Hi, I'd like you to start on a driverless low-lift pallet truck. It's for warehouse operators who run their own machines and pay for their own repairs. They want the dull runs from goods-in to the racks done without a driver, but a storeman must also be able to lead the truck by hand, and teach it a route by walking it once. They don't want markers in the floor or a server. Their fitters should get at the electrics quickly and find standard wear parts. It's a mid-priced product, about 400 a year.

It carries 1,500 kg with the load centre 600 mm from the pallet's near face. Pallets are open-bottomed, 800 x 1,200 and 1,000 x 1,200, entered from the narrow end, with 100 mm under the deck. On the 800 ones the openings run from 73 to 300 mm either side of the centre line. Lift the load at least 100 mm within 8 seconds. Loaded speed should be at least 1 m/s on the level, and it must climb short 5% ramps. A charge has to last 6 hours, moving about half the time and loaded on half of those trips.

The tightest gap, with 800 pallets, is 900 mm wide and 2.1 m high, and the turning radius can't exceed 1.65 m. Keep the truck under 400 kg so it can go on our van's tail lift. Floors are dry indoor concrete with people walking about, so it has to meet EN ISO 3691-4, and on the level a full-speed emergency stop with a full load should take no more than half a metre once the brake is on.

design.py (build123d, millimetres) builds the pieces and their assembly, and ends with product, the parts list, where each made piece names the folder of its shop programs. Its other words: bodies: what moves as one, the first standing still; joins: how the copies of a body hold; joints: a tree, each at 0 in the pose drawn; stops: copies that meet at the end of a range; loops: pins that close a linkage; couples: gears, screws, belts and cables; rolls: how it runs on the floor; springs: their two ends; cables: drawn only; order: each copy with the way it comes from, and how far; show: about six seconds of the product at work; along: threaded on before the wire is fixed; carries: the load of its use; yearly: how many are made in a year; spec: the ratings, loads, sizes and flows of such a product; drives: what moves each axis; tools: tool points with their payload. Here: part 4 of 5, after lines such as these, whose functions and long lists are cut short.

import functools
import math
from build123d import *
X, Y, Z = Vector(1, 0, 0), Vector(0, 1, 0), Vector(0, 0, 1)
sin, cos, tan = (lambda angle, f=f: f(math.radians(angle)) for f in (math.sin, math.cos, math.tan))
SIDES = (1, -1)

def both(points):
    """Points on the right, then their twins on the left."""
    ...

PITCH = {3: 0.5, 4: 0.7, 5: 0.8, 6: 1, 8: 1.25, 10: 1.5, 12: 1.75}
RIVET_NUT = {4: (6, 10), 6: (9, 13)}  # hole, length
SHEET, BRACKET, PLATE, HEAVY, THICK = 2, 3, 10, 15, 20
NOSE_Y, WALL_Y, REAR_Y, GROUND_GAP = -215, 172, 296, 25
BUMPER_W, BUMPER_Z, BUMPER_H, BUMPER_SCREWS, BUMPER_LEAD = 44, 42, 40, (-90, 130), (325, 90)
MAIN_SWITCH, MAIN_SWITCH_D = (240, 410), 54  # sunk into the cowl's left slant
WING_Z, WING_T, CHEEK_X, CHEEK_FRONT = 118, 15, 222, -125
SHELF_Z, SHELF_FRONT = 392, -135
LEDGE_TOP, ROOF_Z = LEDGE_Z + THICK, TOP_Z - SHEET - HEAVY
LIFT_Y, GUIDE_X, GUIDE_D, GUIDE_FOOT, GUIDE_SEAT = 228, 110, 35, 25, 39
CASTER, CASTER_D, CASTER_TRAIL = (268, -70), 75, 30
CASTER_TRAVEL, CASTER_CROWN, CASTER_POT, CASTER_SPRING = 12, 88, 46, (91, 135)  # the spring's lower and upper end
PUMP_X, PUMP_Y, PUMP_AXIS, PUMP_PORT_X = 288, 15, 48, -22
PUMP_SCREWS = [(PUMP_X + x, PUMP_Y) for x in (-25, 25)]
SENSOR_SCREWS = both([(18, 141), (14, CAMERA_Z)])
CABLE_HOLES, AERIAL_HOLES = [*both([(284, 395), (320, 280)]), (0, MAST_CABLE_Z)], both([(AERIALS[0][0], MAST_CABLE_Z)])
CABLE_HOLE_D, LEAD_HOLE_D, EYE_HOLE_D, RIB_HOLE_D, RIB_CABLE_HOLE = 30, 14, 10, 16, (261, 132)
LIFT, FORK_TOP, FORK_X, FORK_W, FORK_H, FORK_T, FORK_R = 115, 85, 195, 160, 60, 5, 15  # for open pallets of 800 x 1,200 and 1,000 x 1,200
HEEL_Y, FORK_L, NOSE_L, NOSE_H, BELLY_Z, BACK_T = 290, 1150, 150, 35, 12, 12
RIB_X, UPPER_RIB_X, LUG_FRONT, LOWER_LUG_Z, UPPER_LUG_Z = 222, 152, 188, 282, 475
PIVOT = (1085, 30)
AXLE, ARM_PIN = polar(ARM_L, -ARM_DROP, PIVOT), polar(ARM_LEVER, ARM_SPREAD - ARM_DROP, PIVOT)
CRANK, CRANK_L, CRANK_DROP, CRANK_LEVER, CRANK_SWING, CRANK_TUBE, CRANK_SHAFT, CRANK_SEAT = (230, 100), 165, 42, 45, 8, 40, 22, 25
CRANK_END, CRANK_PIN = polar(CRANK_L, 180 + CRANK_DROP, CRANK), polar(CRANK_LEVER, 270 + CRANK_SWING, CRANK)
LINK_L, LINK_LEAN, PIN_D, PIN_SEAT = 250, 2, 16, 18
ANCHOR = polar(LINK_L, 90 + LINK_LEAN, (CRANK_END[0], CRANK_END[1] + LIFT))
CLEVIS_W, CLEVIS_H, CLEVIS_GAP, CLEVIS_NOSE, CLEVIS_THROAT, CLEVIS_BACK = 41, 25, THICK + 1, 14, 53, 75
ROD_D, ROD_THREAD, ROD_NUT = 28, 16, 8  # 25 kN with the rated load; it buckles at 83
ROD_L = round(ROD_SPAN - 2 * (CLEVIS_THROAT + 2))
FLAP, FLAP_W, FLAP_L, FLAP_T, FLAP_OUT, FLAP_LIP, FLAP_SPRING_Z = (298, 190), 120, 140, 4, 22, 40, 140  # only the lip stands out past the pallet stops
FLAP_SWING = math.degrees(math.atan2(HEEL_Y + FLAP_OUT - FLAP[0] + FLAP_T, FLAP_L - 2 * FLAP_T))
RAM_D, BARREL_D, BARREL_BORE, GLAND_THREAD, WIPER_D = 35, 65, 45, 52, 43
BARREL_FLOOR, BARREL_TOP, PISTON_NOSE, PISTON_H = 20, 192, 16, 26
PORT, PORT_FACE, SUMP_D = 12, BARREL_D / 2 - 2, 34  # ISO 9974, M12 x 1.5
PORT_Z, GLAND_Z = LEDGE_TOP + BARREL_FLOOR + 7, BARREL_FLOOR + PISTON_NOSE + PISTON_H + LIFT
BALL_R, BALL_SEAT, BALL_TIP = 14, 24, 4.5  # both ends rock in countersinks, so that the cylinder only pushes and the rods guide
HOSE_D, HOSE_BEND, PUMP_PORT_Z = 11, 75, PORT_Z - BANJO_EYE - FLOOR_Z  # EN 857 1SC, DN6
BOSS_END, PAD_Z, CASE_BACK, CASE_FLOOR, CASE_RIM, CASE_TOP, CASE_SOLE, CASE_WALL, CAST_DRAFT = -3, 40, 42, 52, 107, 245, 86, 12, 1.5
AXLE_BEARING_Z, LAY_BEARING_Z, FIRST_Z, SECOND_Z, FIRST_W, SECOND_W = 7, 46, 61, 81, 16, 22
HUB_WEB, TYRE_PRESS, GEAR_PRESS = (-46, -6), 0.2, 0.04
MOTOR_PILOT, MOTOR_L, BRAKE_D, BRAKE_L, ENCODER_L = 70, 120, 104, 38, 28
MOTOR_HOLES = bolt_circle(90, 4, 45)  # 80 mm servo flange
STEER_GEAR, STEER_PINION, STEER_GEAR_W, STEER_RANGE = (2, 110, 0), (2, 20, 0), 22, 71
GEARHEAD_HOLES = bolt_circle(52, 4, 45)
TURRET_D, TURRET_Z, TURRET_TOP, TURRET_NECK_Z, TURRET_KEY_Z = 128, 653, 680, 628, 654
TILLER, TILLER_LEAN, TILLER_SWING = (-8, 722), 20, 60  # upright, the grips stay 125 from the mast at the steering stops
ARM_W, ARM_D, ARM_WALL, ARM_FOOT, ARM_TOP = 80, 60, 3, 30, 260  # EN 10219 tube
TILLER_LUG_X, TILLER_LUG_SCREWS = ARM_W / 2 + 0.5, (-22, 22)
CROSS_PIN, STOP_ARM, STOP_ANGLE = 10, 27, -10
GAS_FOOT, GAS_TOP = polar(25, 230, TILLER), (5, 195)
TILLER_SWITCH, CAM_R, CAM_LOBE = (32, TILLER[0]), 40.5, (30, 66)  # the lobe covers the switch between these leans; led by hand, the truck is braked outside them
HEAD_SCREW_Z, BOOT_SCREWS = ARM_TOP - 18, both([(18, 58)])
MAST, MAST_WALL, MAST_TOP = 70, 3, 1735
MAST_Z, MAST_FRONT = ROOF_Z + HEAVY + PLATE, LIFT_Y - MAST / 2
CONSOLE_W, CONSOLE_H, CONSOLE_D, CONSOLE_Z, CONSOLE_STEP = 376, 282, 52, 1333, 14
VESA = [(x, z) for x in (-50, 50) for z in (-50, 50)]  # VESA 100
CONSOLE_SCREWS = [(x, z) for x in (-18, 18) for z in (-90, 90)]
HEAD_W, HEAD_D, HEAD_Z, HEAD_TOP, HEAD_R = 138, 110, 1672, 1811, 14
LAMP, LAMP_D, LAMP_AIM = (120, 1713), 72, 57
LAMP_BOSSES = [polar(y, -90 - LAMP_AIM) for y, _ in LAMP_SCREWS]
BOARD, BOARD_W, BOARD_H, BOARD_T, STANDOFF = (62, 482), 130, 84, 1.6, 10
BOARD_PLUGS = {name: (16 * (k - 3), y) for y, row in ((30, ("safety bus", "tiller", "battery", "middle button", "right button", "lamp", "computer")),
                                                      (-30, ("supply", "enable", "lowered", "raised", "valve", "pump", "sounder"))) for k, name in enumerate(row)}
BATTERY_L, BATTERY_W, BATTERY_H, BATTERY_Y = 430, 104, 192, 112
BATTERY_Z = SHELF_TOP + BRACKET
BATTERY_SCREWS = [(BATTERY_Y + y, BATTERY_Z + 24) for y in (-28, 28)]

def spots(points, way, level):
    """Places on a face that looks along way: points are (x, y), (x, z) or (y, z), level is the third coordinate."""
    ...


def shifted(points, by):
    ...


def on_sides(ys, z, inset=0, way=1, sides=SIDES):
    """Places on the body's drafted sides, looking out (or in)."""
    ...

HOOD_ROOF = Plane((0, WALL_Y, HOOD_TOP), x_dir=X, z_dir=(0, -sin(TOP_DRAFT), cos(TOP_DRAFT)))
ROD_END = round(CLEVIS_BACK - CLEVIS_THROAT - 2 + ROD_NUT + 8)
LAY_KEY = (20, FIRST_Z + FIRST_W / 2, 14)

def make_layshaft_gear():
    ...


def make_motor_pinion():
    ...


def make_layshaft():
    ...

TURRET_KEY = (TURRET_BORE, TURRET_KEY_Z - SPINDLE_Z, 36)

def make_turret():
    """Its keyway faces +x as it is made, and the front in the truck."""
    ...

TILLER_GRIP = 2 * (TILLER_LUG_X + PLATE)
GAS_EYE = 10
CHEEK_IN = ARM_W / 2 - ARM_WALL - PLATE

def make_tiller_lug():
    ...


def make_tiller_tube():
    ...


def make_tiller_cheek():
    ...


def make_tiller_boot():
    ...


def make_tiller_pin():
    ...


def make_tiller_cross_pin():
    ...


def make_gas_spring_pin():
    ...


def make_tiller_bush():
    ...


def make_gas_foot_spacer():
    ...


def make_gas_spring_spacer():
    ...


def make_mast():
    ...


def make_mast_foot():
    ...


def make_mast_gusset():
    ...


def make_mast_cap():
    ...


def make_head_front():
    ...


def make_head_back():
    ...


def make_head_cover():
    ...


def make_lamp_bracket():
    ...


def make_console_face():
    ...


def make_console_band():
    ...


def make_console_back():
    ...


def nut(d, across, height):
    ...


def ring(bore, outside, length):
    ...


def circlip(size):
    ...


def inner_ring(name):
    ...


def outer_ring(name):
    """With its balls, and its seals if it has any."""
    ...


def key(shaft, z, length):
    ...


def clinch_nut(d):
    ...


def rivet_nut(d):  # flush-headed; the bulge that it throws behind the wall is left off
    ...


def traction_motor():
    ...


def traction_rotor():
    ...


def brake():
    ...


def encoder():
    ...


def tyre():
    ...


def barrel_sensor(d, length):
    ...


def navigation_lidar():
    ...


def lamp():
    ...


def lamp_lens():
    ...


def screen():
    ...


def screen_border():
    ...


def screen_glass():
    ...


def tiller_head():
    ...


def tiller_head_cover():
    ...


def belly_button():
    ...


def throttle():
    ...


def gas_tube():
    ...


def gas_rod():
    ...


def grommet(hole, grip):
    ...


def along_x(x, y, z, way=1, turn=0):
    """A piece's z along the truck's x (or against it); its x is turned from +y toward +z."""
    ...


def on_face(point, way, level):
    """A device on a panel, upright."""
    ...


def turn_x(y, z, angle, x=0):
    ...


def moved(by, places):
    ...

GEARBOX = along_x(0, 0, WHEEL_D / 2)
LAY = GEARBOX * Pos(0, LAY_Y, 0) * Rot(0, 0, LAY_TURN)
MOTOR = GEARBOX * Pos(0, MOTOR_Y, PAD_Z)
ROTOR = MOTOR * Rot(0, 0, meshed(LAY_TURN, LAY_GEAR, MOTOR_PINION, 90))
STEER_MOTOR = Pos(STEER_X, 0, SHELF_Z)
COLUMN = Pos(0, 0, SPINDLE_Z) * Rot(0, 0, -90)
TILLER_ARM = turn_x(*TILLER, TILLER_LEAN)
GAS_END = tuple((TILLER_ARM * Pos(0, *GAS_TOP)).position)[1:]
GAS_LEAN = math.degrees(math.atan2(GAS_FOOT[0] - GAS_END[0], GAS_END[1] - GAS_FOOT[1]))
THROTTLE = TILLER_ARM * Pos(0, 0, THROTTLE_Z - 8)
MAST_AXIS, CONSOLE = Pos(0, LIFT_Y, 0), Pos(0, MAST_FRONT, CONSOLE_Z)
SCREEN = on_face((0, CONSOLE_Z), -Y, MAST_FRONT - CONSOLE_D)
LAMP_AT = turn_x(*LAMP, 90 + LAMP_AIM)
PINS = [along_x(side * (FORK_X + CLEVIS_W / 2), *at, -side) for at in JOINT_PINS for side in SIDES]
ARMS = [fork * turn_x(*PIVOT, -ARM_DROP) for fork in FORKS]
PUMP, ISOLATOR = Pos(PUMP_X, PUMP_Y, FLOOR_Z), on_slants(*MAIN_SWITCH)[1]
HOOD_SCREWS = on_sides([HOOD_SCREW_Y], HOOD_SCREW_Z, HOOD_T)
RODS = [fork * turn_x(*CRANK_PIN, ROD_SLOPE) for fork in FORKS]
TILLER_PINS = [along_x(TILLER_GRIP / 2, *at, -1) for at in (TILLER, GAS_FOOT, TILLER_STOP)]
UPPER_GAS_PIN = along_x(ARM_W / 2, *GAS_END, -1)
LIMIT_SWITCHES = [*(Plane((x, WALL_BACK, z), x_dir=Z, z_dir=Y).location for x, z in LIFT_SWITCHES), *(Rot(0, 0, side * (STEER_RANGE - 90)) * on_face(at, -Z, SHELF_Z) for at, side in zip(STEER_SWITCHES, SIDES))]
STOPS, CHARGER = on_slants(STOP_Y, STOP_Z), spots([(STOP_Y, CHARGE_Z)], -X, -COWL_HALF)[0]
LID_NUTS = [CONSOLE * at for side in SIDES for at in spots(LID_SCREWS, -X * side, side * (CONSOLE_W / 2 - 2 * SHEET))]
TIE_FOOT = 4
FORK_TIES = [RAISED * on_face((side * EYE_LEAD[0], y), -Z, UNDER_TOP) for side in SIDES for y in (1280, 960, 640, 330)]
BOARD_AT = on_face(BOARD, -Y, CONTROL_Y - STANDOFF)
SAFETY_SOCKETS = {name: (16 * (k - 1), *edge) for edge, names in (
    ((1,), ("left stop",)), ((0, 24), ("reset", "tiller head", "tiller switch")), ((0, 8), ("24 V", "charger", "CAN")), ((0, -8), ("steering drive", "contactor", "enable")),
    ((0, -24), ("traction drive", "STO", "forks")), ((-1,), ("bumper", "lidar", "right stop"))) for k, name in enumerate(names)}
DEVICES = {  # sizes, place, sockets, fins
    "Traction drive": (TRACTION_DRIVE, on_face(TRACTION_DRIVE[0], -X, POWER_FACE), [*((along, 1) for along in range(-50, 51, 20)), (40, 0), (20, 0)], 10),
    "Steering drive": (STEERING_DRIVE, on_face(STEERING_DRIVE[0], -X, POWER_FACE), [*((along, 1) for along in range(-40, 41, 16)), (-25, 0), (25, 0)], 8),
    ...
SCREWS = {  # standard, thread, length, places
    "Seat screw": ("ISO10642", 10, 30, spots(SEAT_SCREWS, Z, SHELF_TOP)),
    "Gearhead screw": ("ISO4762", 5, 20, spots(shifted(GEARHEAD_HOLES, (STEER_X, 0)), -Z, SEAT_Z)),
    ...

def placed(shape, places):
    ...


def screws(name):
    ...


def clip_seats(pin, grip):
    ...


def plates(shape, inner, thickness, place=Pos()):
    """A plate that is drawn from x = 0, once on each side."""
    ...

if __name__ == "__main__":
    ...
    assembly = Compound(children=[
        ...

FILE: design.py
        GEARBOX * tyre(),  # Tyre-1
        GEARBOX * Pos(0, 0, HUB_WEB[0] - 3) * ring(21, 37, 3),  # Wheel washer-1
        GEARBOX * Pos(0, 0, HUB_WEB[0] - 17) * nut(20, 30, 14),  # Wheel nut-1

        LAY * make_layshaft(),  # Layshaft-1
        LAY * key(*LAY_KEY),  # Layshaft key-1
        LAY * Pos(0, 0, FIRST_Z) * make_layshaft_gear(),  # Layshaft gear-1
        LAY * Pos(0, 0, FIRST_Z - 1.2) * circlip(20),  # Layshaft circlip-1
        *placed(inner_ring("6203"), [LAY * Pos(0, 0, z) for z in (LAY_BEARING_Z, CASE_RIM)]),  # Layshaft bearing inner
        *placed(outer_ring("6203"), [LAY * Pos(0, 0, z) for z in (LAY_BEARING_Z, CASE_RIM)]),  # Layshaft bearing outer
        MOTOR * traction_motor(),  # Traction motor-1
        ROTOR * traction_rotor(),  # Traction rotor-1
        MOTOR * Pos(0, 0, -MOTOR_L - BRAKE_L) * brake(),  # Traction brake-1
        MOTOR * Pos(0, 0, -MOTOR_L - BRAKE_L - ENCODER_L) * encoder(),  # Traction encoder-1
        ROTOR * Pos(0, 0, FIRST_Z - 1 - PAD_Z) * make_motor_pinion(),  # Motor pinion-1
        ROTOR * Pos(0, 0, FIRST_Z + FIRST_W + 1 - PAD_Z) * circlip(12),  # Motor circlip-1

        COLUMN * key(*TURRET_KEY),  # Turret key-1
        Pos(0, 0, TURRET_TOP) * Rot(0, 0, -90) * make_turret(),  # Turret-1
        Pos(*TILLER_SWITCH, TURRET_TOP) * barrel_sensor(8, 58),  # Tiller switch-1
        Pos(*TILLER_SWITCH, TURRET_NECK_Z - 4) * Rot(0, 0, 15) * nut(8, 13, 4),  # Tiller switch nut-1
        *plates(make_tiller_lug(), TILLER_LUG_X, PLATE),  # Tiller lug
        TILLER_ARM * make_tiller_tube(),  # Tiller tube-1
        *plates(make_tiller_cheek(), CHEEK_IN, PLATE, TILLER_ARM),  # Tiller cheek
        *placed(make_tiller_bush(), [along_x(side * (CHEEK_IN + PLATE), *TILLER, -side) for side in SIDES]),  # Tiller bush
        TILLER_PINS[0] * make_tiller_pin(),  # Tiller pin-1
        *placed(circlip(PIN_D), clip_seats(TILLER_PINS[0], TILLER_GRIP)),  # Tiller circlip
        *placed(make_tiller_cross_pin(), TILLER_PINS[1:]),  # Tiller cross pin
        UPPER_GAS_PIN * make_gas_spring_pin(),  # Gas spring pin-1
        *placed(circlip(CROSS_PIN), [*clip_seats(TILLER_PINS[1], TILLER_GRIP), *clip_seats(TILLER_PINS[2], TILLER_GRIP), *clip_seats(UPPER_GAS_PIN, ARM_W)]),  # Cross pin circlip
        *placed(make_gas_foot_spacer(), [along_x(side * (GAS_EYE / 2 + 0.25), *GAS_FOOT, side) for side in SIDES]),  # Gas foot spacer
        *placed(make_gas_spring_spacer(), [along_x(side * (GAS_EYE / 2 + 0.25), *GAS_END, side) for side in SIDES]),  # Gas spring spacer
        turn_x(*GAS_END, GAS_LEAN) * gas_tube(),  # Gas spring tube-1
        turn_x(*GAS_FOOT, GAS_LEAN) * gas_rod(),  # Gas spring rod-1
        *placed(rivet_nut(4), moved(TILLER_ARM, spots(BOOT_SCREWS, Y, ARM_D / 2))),  # Boot nut
        TILLER_ARM * make_tiller_boot(),  # Tiller boot-1
        TILLER_ARM * tiller_head(),  # Tiller head-1
        TILLER_ARM * tiller_head_cover(),  # Tiller head cover-1
        TILLER_ARM * belly_button(),  # Belly button-1
        THROTTLE * throttle(),  # Throttle-1

        MAST_AXIS * make_mast(),  # Mast-1
        MAST_AXIS * Pos(0, 0, MAST_Z - PLATE) * make_mast_foot(),  # Mast foot-1
        *placed(make_mast_gusset(), [MAST_AXIS * Rot(0, 0, turn) * Pos(MAST / 2, 0, MAST_Z) for turn in (0, 180)]),  # Mast gusset
        MAST_AXIS * Pos(0, 0, MAST_TOP) * make_mast_cap(),  # Mast cap-1
        MAST_AXIS * make_head_front(),  # Head front-1
        MAST_AXIS * Rot(0, 0, 180) * make_head_back(),  # Head back-1
        MAST_AXIS * make_head_cover(),  # Head cover-1
        MAST_AXIS * Pos(0, 0, MAST_TOP + PLATE) * navigation_lidar(),  # Navigation lidar-1
        Pos(0, *LAMP) * make_lamp_bracket(),  # Lamp bracket-1
        LAMP_AT * lamp(),  # Arc lamp-1
        LAMP_AT * lamp_lens(),  # Lamp lens-1
        CONSOLE * make_console_back(),  # Console back-1
        *placed(rivet_nut(6), moved(CONSOLE, spots(CONSOLE_SCREWS, -Y, 0))),  # Console nut
        *placed(clinch_nut(4), LID_NUTS),  # Lid nut
        CONSOLE * make_console_face(),  # Console face-1
        *placed(make_console_band(), [CONSOLE, CONSOLE * Rot(0, 180, 0)]),  # Console band
        on_face((0, CONSOLE_Z), Y, MAST_FRONT - SHEET) * grommet(22, SHEET + MAST_WALL),  # Console grommet-1
        on_face((0, LAMP[1]), Y, LIFT_Y - HEAD_D / 2 - BRACKET) * grommet(16, BRACKET + SHEET),  # Lamp grommet-1
        on_face((0, LAMP[1]), Y, MAST_FRONT) * grommet(22, MAST_WALL),  # Mast grommet-1
        SCREEN * screen(),  # Touchscreen-1
        SCREEN * screen_border(),  # Screen border-1
        SCREEN * screen_glass(),  # Screen glass-1

        *screws("Seat screw"),  # Seat screw
        *screws("Gearhead screw"),  # Gearhead screw
        *screws("Mount screw"),  # Mount screw
        *screws("Motor screw"),  # Motor screw
        *screws("Cover screw"),  # Cover screw
        *screws("Filler plug"),  # Filler plug
        *screws("Spindle screw"),  # Spindle screw
        *screws("Carrier screw"),  # Carrier screw
        *screws("Caster screw"),  # Caster screw
        *screws("Guide set screw"),  # Guide set screw
        *screws("Crank set screw"),  # Crank set screw
        *screws("Pump screw"),  # Pump screw
        *screws("Switch screw"),  # Switch screw
        *screws("Power unit screw"),  # Power unit screw
        *screws("Control unit screw"),  # Control unit screw
        *screws("Computer screw"),  # Computer screw
        *screws("Junction screw"),  # Junction screw
        *screws("Board screw"),  # Board screw
        *screws("Power panel screw"),  # Power panel screw
        *screws("Control panel screw"),  # Control panel screw
        *screws("Tray screw"),  # Tray screw
        *screws("Battery screw"),  # Battery screw
        *screws("Sensor screw"),  # Sensor screw
        *screws("Bracket screw"),  # Bracket screw
        *screws("Bumper screw"),  # Bumper screw
        *screws("Skirt screw"),  # Skirt screw
        *screws("Cowl screw"),  # Cowl screw
        *screws("Deck screw"),  # Deck screw
        *screws("Axle set screw"),  # Axle set screw
        *screws("Flap spring screw"),  # Flap spring screw
        *screws("Lug screw"),  # Lug screw
        *screws("Turret set screw"),  # Turret set screw
        *screws("Boot screw"),  # Boot screw
        *screws("Tiller head screw"),  # Tiller head screw
        *screws("Mast screw"),  # Mast screw
        *screws("Console screw"),  # Console screw
        *screws("Screen screw"),  # Screen screw
        *screws("Lid screw"),  # Lid screw
        *screws("Lidar screw"),  # Lidar screw
        *screws("Head cover screw"),  # Head cover screw
        *screws("Lamp bracket screw"),  # Lamp bracket screw
        *screws("Lamp screw"),  # Lamp screw
    ])


# ================================================================ product
def some(name, count, first=1):
    return [f"{name}-{k}" for k in range(first, first + count)]


def one(*names):
    return [f"{name}-1" for name in names]


def bearing(name, k):
    return [f"{name} bearing {ring}-{k}" for ring in ("inner", "outer")]


def set_of(*names):
    return [copy for name in names for copy in some(name, len(SCREWS[name][3]))]


def made(material, finish, *names):
    return {name: {"folder": name.lower().replace(" ", "_"), "material": material, "finish": finish} for name in names}


def bought(what, finish, grams, material="steel", **more):
    return {"bought": what, "finish": finish, "material": material, "grams": grams, **more}


def thread(male, d, start, end, pitch=0):
    return {"male": male, "d": d, "pitch": pitch or PITCH[d], "from": list(start), "to": list(end)}


def tapped(places, d, depth):
    return [thread(False, d, at.position, (at * Pos(0, 0, -depth)).position) for at in places]


def stud(d, low, high, pitch=0, male=True):
    return [thread(male, d, (0, 0, low), (0, 0, high), pitch)]


def clip(size):
    return bought(f"circlip DIN 471 {size}", "blackened steel", round(circlip(size).volume * 0.00785, 1), "spring steel", flexible=True)


def put(copies, way=None, travel=60):
    return {"put": [copies] if isinstance(copies, str) else copies, **({"from": list(way), "travel": travel} if way else {})}


def guide(copies, *moves):
    return {**put(copies), "path": [list(move) for move in moves]}


def group(name, *steps):
    return {"group": name, "steps": list(steps)}


def along_axes(name, places, travel, way=1, first=1):
    """Copies that each come in along their own z; parallel ones share a step."""
    steps = {}
    for copy, at in zip(some(name, len(places), first), places):
        steps.setdefault(tuple(round(c, 5) for c in Plane(at).z_dir * way), []).append(copy)
    return [put(copies, direction, travel) for direction, copies in steps.items()]


def screw_in(*names):
    return [step for name in names for step in along_axes(name, SCREWS[name][3], SCREWS[name][2] + 4)]


def pin_in(pin, clips, first):
    return [put(pin, X, 110), put(f"{clips}-{first}", X, 10), put(f"{clips}-{first + 1}", -X, 10)]


def pairs(kind, first, second):
    """One join for each copy of the longer list; the shorter one is shared out evenly."""
    return [[a, second[k * len(second) // len(first)], kind] for k, a in enumerate(first)]


def hinge(name, on, at, axis=X, **more):
    return {"name": name, "type": "hinge", "on": on, "moves": name, "at": list(at), "axis": list(axis), **more}


def raised(point, x=0):
    return [x, point[0], point[1] + LIFT]


BLACK, DARK, ZINC, BRIGHT, PLASTIC, RED = "#1d1e21 paint", "#303236 paint", "zinc steel", "steel", "#1b1c1e plastic", "#e8482e plastic"
S355, S235, DC01, C45, GEAR_STEEL = "structural steel S355", "mild steel S235", "steel DC01", "steel C45", "case-hardening steel 16MnCr5"
CASTER_UNIT, GAS_UNIT = "sprung swivel caster 75 x 35 PU, 150 kg, travel 12, 350 N as fitted, 42 N/mm", "gas spring 8/19, stroke 40, 600 N"
TILLER_UNIT = "tiller head with throttle, lift keys, two-channel belly button and off-hand-auto key switch, 24 V CAN"
# Both motors are ordered with the shaft ends that their pinions need, as makers of drive wheels order them.
TRACTION_UNIT = "servo motor 48 V 750 W 3000 rpm, 12 mm shaft end to order with seal, 12 N m spring-applied brake and encoder"  # the brake alone stops the laden truck from 1 m/s within 300
STEERING_UNIT = "servo gear motor 48 V 200 W, planetary 25:1, 14 mm shaft end to order, with absolute multi-turn encoder"
SCREEN_UNIT, CAMERA_UNIT, LAMP_UNIT = "touchscreen 10.1 inch 24 V 8 W, VESA 100", "stereo depth camera 24 V 4 W", "LED arc warning lamp 24 V 18 W"
TYRE_UNIT = "press-on tyre 210 x 70, PU on a steel band"
HANDS = (("right", 1, 1), ("left", 2, -1))  # name, copy, side

PIECES = {
    **made(S355, BLACK, "Bulkhead", "Shelf", "Cheek", "Wing", "Hood post", "Link lug", "Ledge", "Post", "Frame top", "Back plate", "Heel rib", "Heel beam", "Upper rib", "Guide plate", "Head plate",
           "Fork blade", "Fork nose", "Fork stiffener", "Pallet stop", "Flap bar", "Flap", "Crank tube", "Crank plate", "Tiller lug", "Tiller cheek", "Turret"),
    **made(S235, BLACK, "Skirt", "Tiller tube", "Mast", "Mast foot", "Mast gusset", "Mast cap"),
    **made(DC01, BLACK, "Cowl", "Rear panel", "Deck", "Sensor bracket", "Battery tray", "Head front", "Head back", "Head cover", "Lamp bracket"),
    **made(DC01, DARK, "Console back", "Console face", "Console band"),
    **made(S355, ZINC, "Link", "Clevis", "Motor mount"),
    **made("alloy steel 42CrMo4", ZINC, "Push rod"),
    **made(S355, "blackened steel", "Barrel", "Bearing seat", "Bearing spacer", "Wheel hub", "Gear cover"),
    **made("alloy steel 42CrMo4", "blackened steel", "Crank shaft", "Link pin", "Pivot pin", "Roller axle", "Spindle", "Drive axle", "Steering gear", "Tiller pin", "Tiller cross pin", "Gas spring pin"),
    **made(GEAR_STEEL, BRIGHT, "Axle gear", "Layshaft", "Layshaft gear", "Motor pinion", "Steering pinion", "Seal sleeve"),
    **made("hardened shaft steel", BRIGHT, "Guide rod"),
    **made(C45, "chrome", "Piston rod"),
    **made("phosphor bronze", "bronze", "Gland", "Tiller bush"),
    **made("aluminium 5052-H32", "aluminium", "Power panel", "Control panel"),
    **made("cast iron", DARK, "Gear housing"),
    **made("cast steel", BLACK, "Roller arm"),
    **made("ABS", "#e04a26 plastic", "Hood"),
    **made("PA12", PLASTIC, "Tiller boot"),
    **made("acetal (POM)", PLASTIC, "Gas foot spacer", "Gas spring spacer"),
    **made("spring steel", BRIGHT, "Flap spring"),
    **made("FR4", "green plastic", "IO board"),
    **{name: {"bought": f"{standard} M{d}x{length}", "finish": "blackened steel"} for name, (standard, d, length, _) in SCREWS.items()},
    **{f"{name} bearing {part}": {"bought": f"BEARING {size}"} for name, size in (("Roller", 6204), ("Axle", 6005), ("Layshaft", 6203)) for part in ("inner", "outer")},
    "Steering bearing inner": bought("ball bearing 6012-2RS", BRIGHT, 160), "Steering bearing outer": bought("ball bearing 6012-2RS", BRIGHT, 260),
    "Wheel bearing inner": bought("ball bearing 6305", BRIGHT, 75), "Wheel bearing outer": bought("ball bearing 6305", BRIGHT, 155),
    "Bumper": bought("safety edge 44 x 40, moulded to shape, with two contacts", "#303134 plastic", 1600, "foam",
                     threads=tapped([*on_sides(BUMPER_SCREWS, BUMPER_Z, 0, -1), *spots(both([(110, BUMPER_Z)]), Y, NOSE_Y)], 5, 10)),
    "Clinch nut": {"bought": "CLINCH M6"}, "Unit nut": {"bought": "CLINCH M4"}, "Lid nut": {"bought": "CLINCH M4"}, "Standoff": {"bought": f"STANDOFF M3x{STANDOFF}"},
    **{f"{name} nut": bought(f"flush rivet nut M{d}", ZINC, grams, threads=stud(d, -RIVET_NUT[d][1], 0, male=False)) for name, d, grams in (("Console", 6, 3.5), ("Boot", 4, 1.2))},
    **{f"{name} tie": bought("cable tie 3 wide on a self-adhesive mount", PLASTIC, 1, "PA6") for name in ("Motor cable", "Encoder cable", "Brake cable", "Fork")},
    "Hood knob": bought("star knob 46, M6 x 14", PLASTIC, 24, "PA6", threads=stud(6, -14, 0)),
    "Deck button": bought("push button 12 mm, 24 V 1 A", PLASTIC, 8, "PA6", threads=stud(12, -10, 0, 0.75)),
    "Button nut": bought("panel nut M12 x 0.75", ZINC, 1.5, threads=stud(12, 0, 3, 0.75, False)),
    "Stop guard": bought("guard collar for a 22 mm emergency stop", "#f0b414 plastic", 20, "PA6"),
    "Stop button": bought("emergency stop 22 mm, two break contacts, 24 V 3 A", "#c81e1e plastic", 45, "PA6", threads=stud(22, -14, 0, 1)),
    "Charging socket": bought("charging socket 22 mm, 58 V 20 A, touch-proof, with pilot contact", PLASTIC, 30, "PA6", threads=stud(22, -14, 0, 1)),
    "Main switch": bought("battery isolator switch 58 V 100 A, flush", "#c81e1e plastic", 180, "PA6", threads=stud(MAIN_SWITCH_D, -18, 0, 1.5)),
    "Main switch nut": bought("panel nut M54 x 1.5", PLASTIC, 8, "PA6", threads=stud(MAIN_SWITCH_D, 0, 10, 1.5, False)),
    "Panel nut": bought("panel nut M22 x 1", PLASTIC, 2, "PA6", threads=stud(22, 0, 6, 1, False)),
    "Aerial": bought("WLAN aerial 2.4 and 5 GHz, M8 stud", PLASTIC, 22, "ABS", threads=stud(8, -15, 0)),
    "Caster plate": bought(CASTER_UNIT, ZINC, 330), "Caster plunger": bought(CASTER_UNIT, BRIGHT, 150), "Caster spring": bought(CASTER_UNIT, BRIGHT, 50, "spring steel"),
    "Caster fork": bought(CASTER_UNIT, ZINC, 350), "Caster wheel": bought(CASTER_UNIT, "#b4502a plastic", 330, "TPU"),
    "Obstacle lidar": bought("safety laser scanner 24 V 3 W, with switched fields", PLASTIC, 260, "PC", threads=tapped(spots(SENSOR_SCREWS[::2], Y, 0), 4, 9)),
    "Camera": bought(CAMERA_UNIT, "#e6cfc4 paint", 150, "aluminium", threads=tapped(spots(both([(SENSOR_SCREWS[1][0], 0)]), -Z, 0), 4, 9)), "Camera lens": bought(CAMERA_UNIT, PLASTIC, 1, "glass"),
    "Power pack": bought("hydraulic power pack 48 V 800 W, 1.9 l/min at 140 bar, with 160 bar relief, check and lowering valves and start relay", DARK, 6500,
                         threads=tapped(spots(shifted(PUMP_SCREWS, (-PUMP_X, -PUMP_Y)), -Z, 0), 8, 18) + [thread(False, PORT, (PUMP_PORT_X, 0, PUMP_PORT_Z), (PUMP_PORT_X, 0, PUMP_PORT_Z - 15), 1.5)]),
    "Traction drive": bought("servo drive 48 V 20 A, 60 A peak, 24 V logic supply, CAN, STO, encoder and brake outputs", "aluminium", 620, "aluminium"),
    "Steering drive": bought("servo drive 48 V 10 A, 20 A peak, 24 V logic supply, CAN, STO, encoder output", "aluminium", 320, "aluminium"),
    "Contactor": bought("DC contactor 48 V 100 A, 24 V coil", PLASTIC, 260, "PA6"),
    "Fuse": bought("fuse holder with 50 A main and 10 A control fuses, 58 V", PLASTIC, 70, "PA6"),
    "Safety relay": bought("safety controller 24 V 3 W, two channels, with speed and angle monitor, CAN and relay outputs", "#e8c020 plastic", 280, "PC"),
    "Converter": bought("DC converter 48 to 24 V 150 W", "aluminium", 300, "aluminium"),
    "Sounder": bought("sounder 24 V 1 W", PLASTIC, 30, "ABS"),
    "Computer": bought("vehicle controller 24 V 20 W with IMU, WLAN, Ethernet and CAN", DARK, 750, "aluminium"),
    "Junction box": bought("sensor junction box, 3 ports", PLASTIC, 50, "PA6"),
    "Battery": bought("LiFePO4 battery 48 V 40 Ah with BMS, CAN, thermistor, fuses and keyed plug", "#2f4f86 paint", 18000,
                      threads=tapped(spots(shifted(BATTERY_SCREWS, (-BATTERY_Y, -BATTERY_Z)), -X, -BATTERY_L / 2), 6, 12)),
    "Limit switch": bought("inductive proximity switch 40 x 26 x 12, senses 4 mm sideways, 24 V", "#d07a20 plastic", 25, "PA6"),
    "Piston seal": bought("piston U-seal 45 x 35 x 7", PLASTIC, 4, "rubber NBR"), "Wiper": bought("wiper seal 35 x 43 x 5", PLASTIC, 2, "rubber NBR"),
    "Wear strip": bought("guide strip 9.5 x 1.5, PTFE", "#6b5436 plastic", 4, "PTFE", flexible=True),
    "Console grommet": bought("grommet 22 x 5", PLASTIC, 3, "rubber EPDM"), "Lamp grommet": bought("grommet 16 x 5", PLASTIC, 1, "rubber EPDM"),
    "Mast grommet": bought("grommet 22 x 3", PLASTIC, 2, "rubber EPDM"),
    **{f"{name} grommet": bought(f"cable bush {hole} x {grip}", PLASTIC, grams, "rubber EPDM") for name, hole, grip, grams in (
        ("Bulkhead", CABLE_HOLE_D, PLATE, 5), ("Aerial", LEAD_HOLE_D, PLATE, 2), ("Wing", LEAD_HOLE_D, WING_T, 2), ("Rib", RIB_HOLE_D, HEAVY, 3), ("Photocell", EYE_HOLE_D, BACK_T, 1))},
    "Hood screw": bought("shoulder screw 8 x 4, M6", "blackened steel", 9, threads=stud(6, -9, 0)),
    "Banjo": bought("banjo fitting M12 x 1.5 with captive seal and hose-burst valve, 250 bar", ZINC, 120, threads=stud(PORT, -12, 0, 1.5)),
    "Pump banjo": bought("banjo fitting M12 x 1.5 with captive seal, 250 bar", ZINC, 110, threads=stud(PORT, -12, 0, 1.5)),
    "Barrel screw": bought("shoulder screw 8 x 25, M6", "blackened steel", 16, threads=stud(6, -9, 0)), "Piston rod screw": bought("shoulder screw 10 x 16, M8", "blackened steel", 22, threads=stud(8, -9, 0)),
    "Photocell": bought("diffuse photocell M18, 24 V", PLASTIC, 35, "PA6", threads=stud(18, -36, 0, 1)),
    "Pallet switch": bought("inductive proximity switch M12, senses 8 mm, 24 V", ZINC, 20, "brass", threads=stud(12, -22, 0, 1)),
    "Tiller switch": bought("inductive safety switch M8, two channels, 24 V", ZINC, 14, "brass", threads=stud(8, -58, 0, 1)),
    **{f"{name} nut": bought(f"lock nut M{d} x 1", ZINC, grams, "brass", threads=stud(d, 0, 4, 1, False)) for name, d, grams in (("Photocell", 18, 8), ("Pallet switch", 12, 4), ("Tiller switch", 8, 3))},
    "Flap pivot": bought("shoulder screw 6 x 6, M5", "blackened steel", 5, threads=stud(5, -9, 0)),
    "Crank bush": bought("wrapped plain bush 22 x 25 x 30, PTFE lined", "bronze", 25), "Link bush": bought("wrapped plain bush 16 x 18 x 20, PTFE fabric lined, 140 MPa rocking", "bronze", 8),
    "Guide bush": bought("wrapped flanged plain bush 35 x 39 x 26, PTFE lined", "bronze", 53), "Pivot bush": bought("wrapped flanged plain bush 20 x 23 x 16.5, PTFE lined", "bronze", 15),
    "Pivot shim": bought("shim ring DIN 988 20 x 28 x 2", BRIGHT, 4.7),
    "Link circlip": clip(PIN_D), "Steering circlip": clip(14), "Axle circlip": clip(28), "Layshaft circlip": clip(20), "Motor circlip": clip(12),
    "Tiller circlip": clip(PIN_D), "Cross pin circlip": clip(CROSS_PIN), "Bore circlip": bought("circlip DIN 472 62", "blackened steel", 11, "spring steel", flexible=True),
    "Rod nut": {"bought": "ISO4035 M16x1.5"}, "Wheel nut": bought("all-metal lock nut M20 x 1.5, 14 high", ZINC, 52, threads=stud(20, 0, 14, 1.5, False)), "Wheel washer": {"bought": "ISO7089 M20"},
    "Mount washer": {"bought": "ISO7089 M8"},
    "Spring pin": bought("spring pin ISO 8752 5 x 32", "blackened steel", 3, "spring steel"),
    "Load roller": bought("load roller 74 x 93, PU on a steel core", "#b4502a plastic", 850), "Roller shim": bought("shim ring DIN 988 20 x 28 x 1", BRIGHT, 2.4),
    "Spindle nut": bought("lock nut KM12 M60 x 2, self-locking", BRIGHT, 170, threads=stud(60, 0, 11, 2, False)),
    "Carrier dowel": {"bought": "ISO2338 12x50"}, "Steering stop": {"bought": "ISO2338 12x32"}, "Cover dowel": {"bought": "ISO2338 6x24"},
    "Steering motor": bought(STEERING_UNIT, DARK, 2100, threads=tapped(spots(GEARHEAD_HOLES, -Z, 0), 5, 12)), "Steering output": bought(STEERING_UNIT, BRIGHT, 100),
    "Oil seal": bought("shaft seal 35 x 62 x 7", PLASTIC, 19, "rubber NBR"),
    "Wheel key": bought("key DIN 6885 8 x 7 x 36", BRIGHT, 15), "Gear key": bought("key DIN 6885 8 x 7 x 20", BRIGHT, 8),
    "Layshaft key": bought("key DIN 6885 6 x 6 x 14", BRIGHT, 4), "Turret key": bought("key DIN 6885 14 x 9 x 36", BRIGHT, 33),
    "Tyre": bought(TYRE_UNIT, "#b4502a plastic", 800, "TPU"), "Tyre band": bought(TYRE_UNIT, BRIGHT, 1200),
    "Traction motor": bought(TRACTION_UNIT, DARK, 1900), "Traction rotor": bought(TRACTION_UNIT, BRIGHT, 950), "Traction brake": bought(TRACTION_UNIT, ZINC, 1400), "Traction encoder": bought(TRACTION_UNIT, PLASTIC, 90, "PA6"),
    "Gas spring tube": bought(GAS_UNIT, BLACK, 130), "Gas spring rod": bought(GAS_UNIT, "chrome", 55),
    "Tiller head": bought(TILLER_UNIT, PLASTIC, 1450, "PA6-GF30", threads=[t for side in SIDES for t in tapped(spots([(y, HEAD_SCREW_Z) for y in (-12, 12)], X * side, side * (ARM_W / 2 - ARM_WALL)), 5, 12)]),
    "Tiller head cover": bought(TILLER_UNIT, "#4a4d54 plastic", 60, "ABS"), "Belly button": bought(TILLER_UNIT, RED, 90, "ABS"), "Throttle": bought(TILLER_UNIT, RED, 110, "ABS"),
    "Navigation lidar": bought("navigation lidar, 360 degrees, 24 V 8 W", PLASTIC, 520, "aluminium"),
    "Arc lamp": bought(LAMP_UNIT, BLACK, 380, "aluminium", threads=[t for side in SIDES for t in tapped(spots(LAMP_BOSSES, X * side, side * (LAMP_D / 2 + 2)), 6, 11)]),
    "Lamp lens": bought(LAMP_UNIT, "#ff6a4a plastic", 30, "PC"),
    "Touchscreen": bought(SCREEN_UNIT, "aluminium", 1000, "aluminium", threads=tapped(spots(VESA, -Z, SHEET - CONSOLE_D), 4, 10)),
    "Screen border": bought(SCREEN_UNIT, PLASTIC, 40, "glass"), "Screen glass": bought(SCREEN_UNIT, "#1668d8 plastic", 110, "glass")}
PIECES["Barrel"]["threads"] = [*stud(GLAND_THREAD, BARREL_TOP - 12, BARREL_TOP, 1.5, False), thread(False, PORT, (0, -PORT_FACE, PORT_Z - LEDGE_TOP), (0, -SUMP_D / 2, PORT_Z - LEDGE_TOP), 1.5)]
PIECES["Gland"]["threads"] = stud(GLAND_THREAD, -13, -4, 1.5)
PIECES["Push rod"]["threads"] = [*stud(ROD_THREAD, 0, ROD_END - 4, 1.5), *stud(ROD_THREAD, ROD_L - ROD_END + 4, ROD_L, 1.5)]
PIECES["Clevis"]["threads"] = [thread(False, ROD_THREAD, (0, CLEVIS_BACK, 0), (0, CLEVIS_THROAT, 0), 1.5)]

BODIES = {
    "frame": one("Bulkhead"),
    "steering": [*one("Steering gear", "Spindle", "Bearing spacer", "Spindle nut", "Carrier dowel", "Gear housing", "Gear cover", "Bore circlip", "Oil seal", "Traction motor", "Traction brake", "Traction encoder", "Turret key", "Turret",
                      "Tiller switch", "Tiller switch nut", "Tiller pin", "Wheel bearing outer", "Axle bearing outer"), *some("Cross pin circlip", 4),
                 *(copy for name in ("Steering bearing inner", "Cover dowel", "Layshaft bearing outer", "Tiller lug", "Tiller cross pin", "Tiller circlip", "Gas foot spacer") for copy in some(name, 2)),
                 *set_of("Spindle screw", "Carrier screw", "Cover screw", "Filler plug", "Motor screw", "Turret set screw", "Lug screw")],
    "steering pinion": one("Steering output", "Steering pinion", "Steering circlip"),
    "drive wheel": one("Drive axle", "Seal sleeve", "Wheel key", "Gear key", "Axle gear", "Axle circlip", "Wheel hub", "Tyre", "Tyre band", "Wheel washer", "Wheel nut", "Wheel bearing inner", "Axle bearing inner"),
    "layshaft": [*one("Layshaft", "Layshaft key", "Layshaft gear", "Layshaft circlip"), *some("Layshaft bearing inner", 2)],
    "traction rotor": one("Traction rotor", "Motor pinion", "Motor circlip"),
    "tiller": [*one("Tiller tube", "Gas spring pin", "Tiller boot", "Tiller head", "Tiller head cover"), *some("Tiller cheek", 2), *some("Tiller bush", 2), *some("Gas spring spacer", 2), *some("Cross pin circlip", 2, 5),
               *some("Boot nut", 2), *set_of("Boot screw", "Tiller head screw")],
    "gas tube": one("Gas spring tube"), "gas rod": one("Gas spring rod"), "belly button": one("Belly button"), "throttle": one("Throttle"),
    "forks": [*one("Back plate", "Heel beam", "Guide plate", "Head plate", "Flap bar", "Pallet switch", "Pallet switch nut", "Junction box", "Piston rod", "Piston rod screw", "Piston seal", "Wear strip", "Crank shaft", "Flap spring"),
              "Rib grommet-1", *some("Photocell grommet", 2), *some("Fork tie", len(FORK_TIES)),
              *(copy for name in ("Heel rib", "Upper rib", "Fork blade", "Fork nose", "Photocell", "Photocell nut", "Pallet stop", "Flap pivot") for copy in some(name, 2)),
              *(copy for name in ("Guide bush", "Fork stiffener", "Pivot bush") for copy in some(name, 4)), *set_of("Crank set screw", "Junction screw")],
    "flap": one("Flap", "Flap spring screw"),
    "crank": ["Crank tube-1", *some("Crank plate", 2), *some("Crank bush", 2), *some("Link bush", 4, 3)]}
for hand, k, _ in HANDS:
    BODIES |= {
        f"{hand} link": [*some("Link", 2, 2 * k - 1), *(f"Link {part}-{n}" for part in ("pin", "circlip") for n in (k, k + 2))],
        f"{hand} rod": [f"Push rod-{k}", *some("Clevis", 2, 2 * k - 1), *some("Rod nut", 2, 2 * k - 1), *(f"Link {part}-{n}" for part in ("pin", "circlip") for n in (k + 4, k + 6))],
        f"{hand} arm": [*(f"{name}-{k}" for name in ("Roller arm", "Pivot pin", "Spring pin", "Roller axle")), f"Link bush-{k + 6}",
                        *(copy for name in ("Pivot shim", "Roller bearing inner", "Roller shim", "Axle set screw") for copy in some(name, 2, 2 * k - 1))],
        f"{hand} roller": [f"Load roller-{k}", *some("Roller bearing outer", 2, 2 * k - 1)],
        f"{hand} caster plunger": [f"Caster plunger-{k}"], f"{hand} caster": [f"Caster fork-{k}"], f"{hand} caster wheel": [f"Caster wheel-{k}"]}

JOINS = [  # welds: MIG, and TIG on 2 mm sheet; the frames are welded in jigs, then coated
    *pairs("weld", ["Shelf-1", "Ledge-1", "Frame top-1", *some("Cheek", 2), *some("Wing", 2), *some("Post", 2)], one("Bulkhead")), *pairs("weld", [*some("Cheek", 2), *some("Link lug", 2)], one("Shelf")),
    *pairs("weld", some("Cheek", 2), some("Wing", 2)), *pairs("weld", some("Hood post", 2), some("Wing", 2)), *pairs("weld", some("Post", 2), one("Ledge")), *pairs("weld", some("Post", 2), one("Frame top")),
    *pairs("weld", [*one("Guide plate", "Head plate", "Flap bar", "Heel beam"), *some("Pallet stop", 2), *some("Heel rib", 2), *some("Upper rib", 2), *some("Fork blade", 2), *some("Fork stiffener", 4)], one("Back plate")),
    *pairs("weld", some("Heel rib", 2), one("Heel beam")), *pairs("weld", some("Upper rib", 2), one("Guide plate")), *pairs("weld", some("Upper rib", 2), one("Head plate")),
    *pairs("weld", some("Fork stiffener", 4), some("Fork blade", 2)), *pairs("weld", some("Fork nose", 2), some("Fork blade", 2)),
    *pairs("weld", some("Crank plate", 2), one("Crank tube")),  # fillets of 6 on both faces, left out for 45 degrees each side of the point that the lowered clevis passes
    *pairs("weld", some("Tiller cheek", 2), one("Tiller tube")), *pairs("weld", [*one("Mast foot", "Mast cap", "Head front", "Head back"), *some("Mast gusset", 2)], one("Mast")), *pairs("weld", some("Mast gusset", 2), one("Mast foot")),
    *pairs("weld", some("Console band", 2), one("Console face")), ["Rear panel-1", "Cowl-1", "weld"],
    # Plain wrapped bushes, cased seals, spring pins and clinch nuts are sold oversize or bite in, and are drawn at the size of their seats
    *pairs("press", some("Guide bush", 4), one("Guide plate", "Head plate")), *pairs("press", some("Pivot bush", 4), some("Fork stiffener", 4)), *pairs("press", some("Tiller bush", 2), some("Tiller cheek", 2)),
    *pairs("press", some("Crank bush", 2), one("Crank tube")), *pairs("press", some("Link bush", 8), [*some("Link lug", 2), *some("Crank plate", 2) * 2, *some("Roller arm", 2)]),
    *pairs("press", some("Spring pin", 2), some("Roller arm", 2)), *pairs("press", some("Steering stop", 2), one("Shelf")), ["Carrier dowel-1", "Steering gear-1", "press"], *pairs("press", some("Cover dowel", 2), one("Gear housing")),
    *pairs("press", some("Clinch nut", 2), one("Deck")), *pairs("press", some("Standoff", 4), one("Control panel")), ["Tyre band-1", "Wheel hub-1", "press"], ["Oil seal-1", "Gear housing-1", "press"], ["Wiper-1", "Gland-1", "press"],
    *pairs("press", some("Roller bearing outer", 4), some("Load roller", 2)), *pairs("press", one("Wheel bearing inner", "Axle bearing inner", "Axle gear"), one("Drive axle")),
    *pairs("press", [*some("Layshaft bearing inner", 2), "Layshaft gear-1"], one("Layshaft")), *pairs("press", some("Steering bearing outer", 2), one("Bearing seat")),
    *pairs("press", some("Unit nut", 6), one("Control panel")), *pairs("press", some("Lid nut", 4), one("Console back")),
    *pairs("crimp", some("Console nut", 4), one("Mast")), *pairs("crimp", some("Boot nut", 2), one("Tiller tube")),
    *pairs("glue", one("Motor cable tie", "Encoder cable tie", "Brake cable tie"), one("Control panel")), *pairs("glue", some("Fork tie", len(FORK_TIES)), some("Fork blade", 2)),
    *pairs("snap", some("Link circlip", 8), some("Link pin", 8)), *pairs("snap", some("Tiller circlip", 2), one("Tiller pin")), *pairs("snap", some("Cross pin circlip", 6), [*some("Tiller cross pin", 2), "Gas spring pin-1"]),
    *pairs("snap", one("Steering circlip", "Axle circlip", "Layshaft circlip", "Motor circlip", "Bore circlip"), one("Steering output", "Drive axle", "Layshaft", "Traction rotor", "Gear housing"))]

ARM_AXIS, ARM_BACK, GAS_AXIS = Plane(TILLER_ARM).z_dir, Plane(TILLER_ARM).y_dir, Plane(turn_x(*GAS_END, GAS_LEAN)).z_dir
JOINTS = [
    hinge("steering", "frame", (0, 0, SHELF_Z), Z, range=[-STEER_RANGE, STEER_RANGE]), hinge("steering pinion", "frame", STEER_MOTOR.position, Z),
    hinge("drive wheel", "steering", GEARBOX.position), hinge("layshaft", "steering", LAY.position), hinge("traction rotor", "steering", MOTOR.position),
    hinge("tiller", "steering", (0, *TILLER), range=[0, TILLER_SWING], holds_by="hand"),  # let go, it is raised to its stop by the gas spring
    hinge("gas tube", "tiller", (0, *GAS_END)),
    {"name": "gas rod", "type": "slide", "on": "gas tube", "moves": "gas rod", "at": [0, *GAS_END], "axis": list(GAS_AXIS)},
    {"name": "belly button", "type": "slide", "on": "tiller", "moves": "belly button", "at": list(THROTTLE.position), "axis": list(-ARM_AXIS), "range": [0, 5], "holds_by": "hand"},
    hinge("throttle", "tiller", THROTTLE.position, range=[-30, 30], holds_by="hand"),  # the head's own springs return throttle and belly button
    {"name": "lift", "type": "slide", "on": "frame", "moves": "forks", "at": [0, LIFT_Y, UPPER_LUG_Z], "axis": list(Z), "range": [-LIFT, 0]},
    hinge("flap", "forks", raised(FLAP), range=[-FLAP_SWING, 0], holds_by="load"), hinge("crank", "forks", raised(CRANK))]
LOOPS = [{"between": ["gas rod", "steering"], "at": [0, *GAS_FOOT], "axis": list(X)}]
for hand, _, side in HANDS:
    x = side * FORK_X
    JOINTS += [hinge(f"{hand} link", "crank", raised(CRANK_END, x)), hinge(f"{hand} rod", "crank", raised(CRANK_PIN, x)), hinge(f"{hand} arm", "forks", raised(PIVOT, x)), hinge(f"{hand} roller", f"{hand} arm", raised(AXLE, x)),
               {"name": f"{hand} caster plunger", "type": "slide", "on": "frame", "moves": f"{hand} caster plunger", "at": [side * CASTER[0], CASTER[1], WING_Z], "axis": list(Z), "range": [0, CASTER_TRAVEL]},
               hinge(f"{hand} caster", f"{hand} caster plunger", (side * CASTER[0], CASTER[1], CASTER_CROWN), Z),
               hinge(f"{hand} caster wheel", f"{hand} caster", (side * CASTER[0], CASTER[1] + CASTER_TRAIL, CASTER_D / 2))]
    LOOPS += [{"between": [f"{hand} link", "frame"], "at": [x, *ANCHOR], "axis": list(X)}, {"between": [f"{hand} rod", f"{hand} arm"], "at": raised(ARM_PIN, x), "axis": list(X)}]


def roller_arm(hand, k, side):
    first, out = 2 * k - 1, X * side
    return [group(f"{hand} roller", put(f"Load roller-{k}"), *(put(bearing("Roller", first + n), X * end, 20) for n, end in enumerate(SIDES)),
                  *(put(f"Roller shim-{first + n}", X * end, 10) for n, end in enumerate(SIDES))),
            group(f"{hand} arm", put(f"Roller arm-{k}"), put(f"Link bush-{k + 6}", out, 22), put(f"@{hand} roller", Plane(ARMS[0]).y_dir, 70), put(f"Roller axle-{k}", out, 130),
                  put(some("Axle set screw", 2, first), Plane(ARMS[0]).y_dir, 12))]


def push_rod(hand, k, side):
    first, out, along = 2 * k - 1, X * side, Plane(RODS[0]).y_dir
    return [*roller_arm(hand, k, side),
            group(f"{hand} rod", put(f"Push rod-{k}"), put(f"Rod nut-{first}", -along, 45), put(f"Rod nut-{first + 1}", along, 45), put(f"Clevis-{first}", -along, 30), put(f"Clevis-{first + 1}", along, 30),
                  put(f"@{hand} arm", along, 60), put(f"Link pin-{k + 6}", out, 50), put(f"Link circlip-{k + 6}", -out, 8))]

# Screws and the gland take medium thread locker, the hood's knobs none. The gear cover, the filler plug and the traction motor's flange take anaerobic sealant, and the gearbox
# 0.65 l of semi-fluid grease, in which both large gears dip. Steering gears, the tiller's bushes and the cylinder's ball ends are greased; all bushes of the lift run dry on their lining.
# Half turns of a clevis set each fork's level, and its nut locks it.
ORDER = [
    group("drive frame", put("Bulkhead-1"), put("Shelf-1", -Y), put(some("Link lug", 2), -Z), put(some("Cheek", 2), -Y, 320), put(some("Wing", 2), -Z), put(some("Hood post", 2), Z),
          put("Ledge-1", Y), put(some("Post", 2), Y, 100), put("Frame top-1", Z)),
    put("@drive frame"), put([*some("Bulkhead grommet", len(CABLE_HOLES)), *some("Aerial grommet", 2)], -Y, 16), put("Wing grommet-1", Z, 20),
    put(some("Steering stop", 2), Z, 40), put("Link bush-1", -X, 25), put("Link bush-2", X, 25),
    *(put([f"Caster {part}-{k}" for part in ("plate", "spring", "plunger", "fork", "wheel")], -Z) for _, k, _ in HANDS), *screw_in("Caster screw"),
    group("piston", put("Piston rod-1"), put("Piston seal-1", -Z, 30), put("Wear strip-1", Z, 170)),
    group("cylinder", put("Barrel-1"), put("@piston", Z, 70), put("Gland-1", Z, 160), put("Wiper-1", Z, 140)),
    guide("@cylinder", Z * 10, Y * 100), put(some("Barrel screw", 2), -Z, 40), put("Banjo-1", -Y, 40), *along_axes("Limit switch", LIMIT_SWITCHES, 30), *screw_in("Switch screw"),

    group("crank", put("Crank tube-1"), *(put(f"Crank plate-{k}", X * side, 45) for _, k, side in HANDS), *(put([f"Crank bush-{k}", f"Link bush-{k + 2}", f"Link bush-{k + 4}"], X * side, 35) for _, k, side in HANDS)),
    *(step for hand in HANDS for step in push_rod(*hand)),
    group("fork frame", put("Back plate-1"), put(some("Heel rib", 2), -Y), put("Heel beam-1", -Z), put(one("Guide plate", "Head plate"), -Y), put(some("Upper rib", 2), -Y, 110), put(["Flap bar-1", *some("Pallet stop", 2)], Y), put(some("Fork blade", 2), Y),
          put(some("Fork stiffener", 4), -Z, 80), put(some("Fork nose", 2), -Z), put(some("Guide bush", 4), Z, 35),
          put("Rib grommet-1", X, 20), put(some("Photocell grommet", 2), -Y, 18), put(some("Fork tie", len(FORK_TIES)), -Z, 10),
          put(["Pivot bush-1", "Pivot bush-3"], -X, 25), put(["Pivot bush-2", "Pivot bush-4"], X, 25), put(some("Photocell", 2), Y), put("Pallet switch-1", Y, 40),
          put(some("Photocell nut", 2), -Y, 50), put("Pallet switch nut-1", -Y, 25), put("Junction box-1", -Y), *screw_in("Junction screw"),
          put("Flap spring-1", Y, 30), group("flap", put("Flap-1"), *screw_in("Flap spring screw")), put("@flap", Y, 40), *(put(f"Flap pivot-{k}", X * side, 20) for _, k, side in HANDS),
          *(step for hand, k, side in HANDS for step in (guide(f"@{hand} rod", Y * 75, -Z * 100), put(some("Pivot shim", 2, 2 * k - 1), -Z, 40),
                                                          put(f"Pivot pin-{k}", X * side, 170), put(f"Spring pin-{k}", -Plane(ARMS[0]).z_dir, 35))),
          put("@crank", -Y, 120), put("Crank shaft-1", X, 500), *screw_in("Crank set screw"),
          *along_axes("Link pin", PINS[4:6], 50, -1, 5), *along_axes("Link circlip", PINS[4:6], 8, 1, 5)),
    guide("@fork frame", Z * (BALL_TIP + 1), Y * 250), put(some("Guide rod", 2), Z, 420), *screw_in("Guide set screw"), put("Piston rod screw-1", Z, 60),
    put(some("Link", 4), -Y, 60), *along_axes("Link pin", PINS[:4], 50, -1), *along_axes("Link circlip", PINS[:4], 8),

    group("axle", put("Drive axle-1"), put("Gear key-1", Y, 15), put("Axle gear-1", X, 45), put("Axle circlip-1", X, 20), put(bearing("Axle", 1), X, 20)),
    group("layshaft", put("Layshaft-1"), put("Layshaft key-1", Plane(LAY).x_dir, 15), put("Layshaft gear-1", -X, 40), put("Layshaft circlip-1", -X, 20),
          put(bearing("Layshaft", 1), -X, 20), put(bearing("Layshaft", 2), X, 20)),
    group("traction motor", put(one("Traction motor", "Traction rotor", "Traction brake", "Traction encoder")), put("Motor pinion-1", X, 30), put("Motor circlip-1", X, 10)),
    group("wheel", put("Wheel hub-1"), put(one("Tyre", "Tyre band"), X, 80)),
    group("column", put("Steering gear-1"), put("Carrier dowel-1", Z), put("Spindle-1", Z, 20), *screw_in("Spindle screw")),
    group("housing", put("Gear housing-1"), put(some("Cover dowel", 2), X, 20), put(bearing("Wheel", 1), -X, 30), put("Bore circlip-1", -X, 20), put("Oil seal-1", -X, 15)),
    # Both shafts stand in mesh on their ends in a nest, which is the anvil; the housing goes over them, pressed by a tube on the wheel bearing's inner ring.
    group("drive unit", put("@layshaft"), put("@axle", -Z, 70), put("@housing", -X, 180), put("Gear cover-1", X, 30), *screw_in("Cover screw", "Filler plug"),
          put("@traction motor", -X), *(guide(f"Motor screw-{k}", -X * 20, Vector(0, *hole)) for k, hole in enumerate(MOTOR_HOLES, 1)),
          put("Seal sleeve-1", -X), put("Wheel key-1", Y, 15), put("@wheel", -X, 100), put("Wheel washer-1", -X, 30), put("Wheel nut-1", -X, 30),
          put("@column", Z, 30), *screw_in("Carrier screw")),
    group("bearing seat", put("Bearing seat-1"), put(bearing("Steering", 1), -Z, 20)), put("@bearing seat", -Z, 90), *screw_in("Seat screw"),
    put("@drive unit", -Z, 700), put("Bearing spacer-1", Z, 290), put(bearing("Steering", 2), Z, 240), put("Spindle nut-1", Z, 230),
    group("steering motor", put(one("Steering motor", "Steering output")), put("Motor mount-1", -Z, 80), *screw_in("Gearhead screw"), put("Steering pinion-1", -Z, 40), put("Steering circlip-1", -Z, 10)),
    put("@steering motor", Z, 80), put(some("Mount washer", 4), Z, 10), *screw_in("Mount screw"),

    put("Power pack-1", Z, 60), *screw_in("Pump screw"), put("Pump banjo-1", Z, 20),
    group("power panel", put("Power panel-1"), put(one("Traction drive", "Steering drive", "Contactor", "Fuse"), -X), *screw_in("Power unit screw")), put("@power panel", -X, 50), *screw_in("Power panel screw"),
    put("Computer-1", Z), *screw_in("Computer screw"),
    group("control panel", put("Control panel-1"), put([*some("Standoff", 4), *some("Unit nut", 6), *one("Motor cable tie", "Encoder cable tie", "Brake cable tie")], Y, 15),
          put(one("Safety relay", "Converter", "Sounder", "IO board"), -Y), *screw_in("Control unit screw", "Board screw")),
    put("@control panel", -Y), *screw_in("Control panel screw"),
    put("Battery tray-1", Z, 20), *screw_in("Tray screw"), put("Battery-1", X, 460), *screw_in("Battery screw"),
    group("front sensors", put("Sensor bracket-1"), put(["Obstacle lidar-1"], -Y), put(["Camera-1", *some("Camera lens", 2)], -Y), *screw_in("Sensor screw")), put("@front sensors", -Y), *screw_in("Bracket screw"),
    group("skirt", put("Skirt-1"), put("Bumper-1", Z, 150), *screw_in("Bumper screw")), put("@skirt", -Y, 420), *screw_in("Skirt screw"),
    group("cowl", put("Cowl-1"), put("Rear panel-1", Y, 20), *along_axes("Stop guard", STOPS, 20), *along_axes("Stop button", STOPS, 60), put("Charging socket-1", -X, 45), *along_axes("Panel nut", [*STOPS, CHARGER], 45, -1),
          *along_axes("Main switch", [ISOLATOR], 60), *along_axes("Main switch nut", [ISOLATOR], 55, -1)),
    group("deck", put("Deck-1"), put(some("Clinch nut", 2), -HOOD_ROOF.z_dir, 10), put(some("Deck button", 3), HOOD_ROOF.z_dir, 30), put(some("Button nut", 3), -HOOD_ROOF.z_dir, 25)),
    put("@deck", Z, 60), *screw_in("Deck screw"), put("@cowl", Z, 650), *screw_in("Cowl screw"), put(some("Aerial", 2), Z, 25),

    group("turret", put("Turret-1"), put(some("Tiller lug", 2), Z), *screw_in("Lug screw"), put("Tiller switch-1", Z, 75), put("Tiller switch nut-1", -Z, 20)),
    put("Turret key-1", -Y, 20), put("@turret", Z, 70), *screw_in("Turret set screw"),
    group("tiller", put("Tiller tube-1"), put(some("Tiller cheek", 2), -ARM_AXIS, 70), *(put(f"Tiller bush-{k}", X * side, 15) for _, k, side in HANDS),
          put(some("Boot nut", 2), ARM_BACK, 14)),
    put("@tiller", Z, 80), *pin_in("Tiller pin-1", "Tiller circlip", 1), *pin_in("Tiller cross pin-2", "Cross pin circlip", 3),
    guide(one("Gas spring tube", "Gas spring rod"), GAS_AXIS * 30, ARM_AXIS * 280), guide(some("Gas foot spacer", 2), ARM_AXIS * 13 - ARM_BACK * 6, -ARM_BACK * 40),
    *pin_in("Tiller cross pin-1", "Cross pin circlip", 1),
    put("Tiller boot-1", ARM_AXIS, 300), *screw_in("Boot screw"), put(some("Gas spring spacer", 2), ARM_AXIS, 70), *pin_in("Gas spring pin-1", "Cross pin circlip", 5),
    put(one("Tiller head", "Tiller head cover", "Belly button", "Throttle"), ARM_AXIS, 45), *screw_in("Tiller head screw"),

    group("mast", put("Mast-1"), put("Mast foot-1", -Z), put(some("Mast gusset", 2), Z), put("Mast cap-1", Z), put("Head front-1", -Y), put("Head back-1", Y), put(some("Console nut", 4), -Y, 16)),
    put("@mast", Z, 30),
    guide(some("Mast screw", 2), Z * 50, -X * 40), guide(some("Mast screw", 2, 3), Z * 50, X * 40),
    guide("Mast grommet-1", -Y * 8, X * 90), put("Navigation lidar-1", Z, 80), *screw_in("Lidar screw"), put("Head cover-1", Z, 170), *screw_in("Head cover screw"),
    put("Lamp bracket-1", -Y), *screw_in("Lamp bracket screw"), put("Lamp grommet-1", -Y, 12), put(one("Arc lamp", "Lamp lens"), -Y, 70), *screw_in("Lamp screw"),
    group("console back", put("Console back-1"), *along_axes("Lid nut", LID_NUTS, 10)), put("@console back", -Y), *screw_in("Console screw"), put("Console grommet-1", -Y, 12),
    group("console", put("Console face-1"), put("Console band-1", Y), put("Console band-2", Y), put(one("Touchscreen", "Screen border", "Screen glass"), -Y)), put("@console", -Y), *screw_in("Lid screw", "Screen screw"),
    put("Hood-1", -Y, 420), put(some("Hood knob", 2), HOOD_ROOF.z_dir, 20), *along_axes("Hood screw", HOOD_SCREWS, 18)]


def port(place, lead=0):
    """Where a cable ends: it leaves along the place's z, straight for lead or for one bend."""
    return place.position, Plane(place).z_dir, lead


def facing(point, way, lead=0, on=Pos()):
    return port(on * Plane(point, z_dir=way).location, lead)


def socket(name, k, lead=0):
    (_, _, width, height), place, sockets, _ = DEVICES[name]
    along, side, *row = sockets[k]
    return facing((along, side * (width / 2 + 8), 16) if side else (along, sum(row), height + 8), Y * side if side else Z, lead, place)


def safety(name, lead=0):
    return socket("Safety relay", list(SAFETY_SOCKETS).index(name), lead)


def battery_lead(y, lead=0):
    return facing((-BATTERY_L / 2 - 22, BATTERY_Y + y, BATTERY_Z + 64), -X, lead)


def plug(name, lead=24):
    return facing((*BOARD_PLUGS[name], BOARD_T), Z, lead, BOARD_AT)


def tied(place, d, *along):
    """Corners on the line that runs through a cable tie."""
    return [tuple((place * Pos(0, y, TIE_FOOT + d / 2 + 0.5)).position) for y in along]


def cable(d, *way, bend=0):
    """A cable from one port to another round its corners; a body's name stands before what that body carries."""
    body, radius, corners = "frame", bend or 3.3 * d, []
    for item in way:
        if isinstance(item, str):
            body = item
        elif isinstance(item[0], Vector):
            end = [(body, item[0]), (body, item[0] + item[1] * (item[2] or radius + 1))]
            corners += end[::-1] if corners else end
        else:
            corners.append((body, Vector(item)))
    through = [(*corners[0], (corners[1][1] - corners[0][1]).normalized())]
    for (_, before), (body, here), (_, after) in zip(corners, corners[1:], corners[2:]):
        a, b = (here - before).normalized(), (after - here).normalized()
        back = radius * tan(a.get_angle(b) / 2)
        through += [(body, here - a * back, a), (body, here + b * back, b)] if back > 0.5 else [(body, here, a)]
    through.append((*corners[-1], (corners[-1][1] - corners[-2][1]).normalized()))
    return {"d": d, "finish": "black rubber", "through": [[body, [round(c, 2) for c in at], [round(c, 4) for c in along]] for body, at, along in through]}
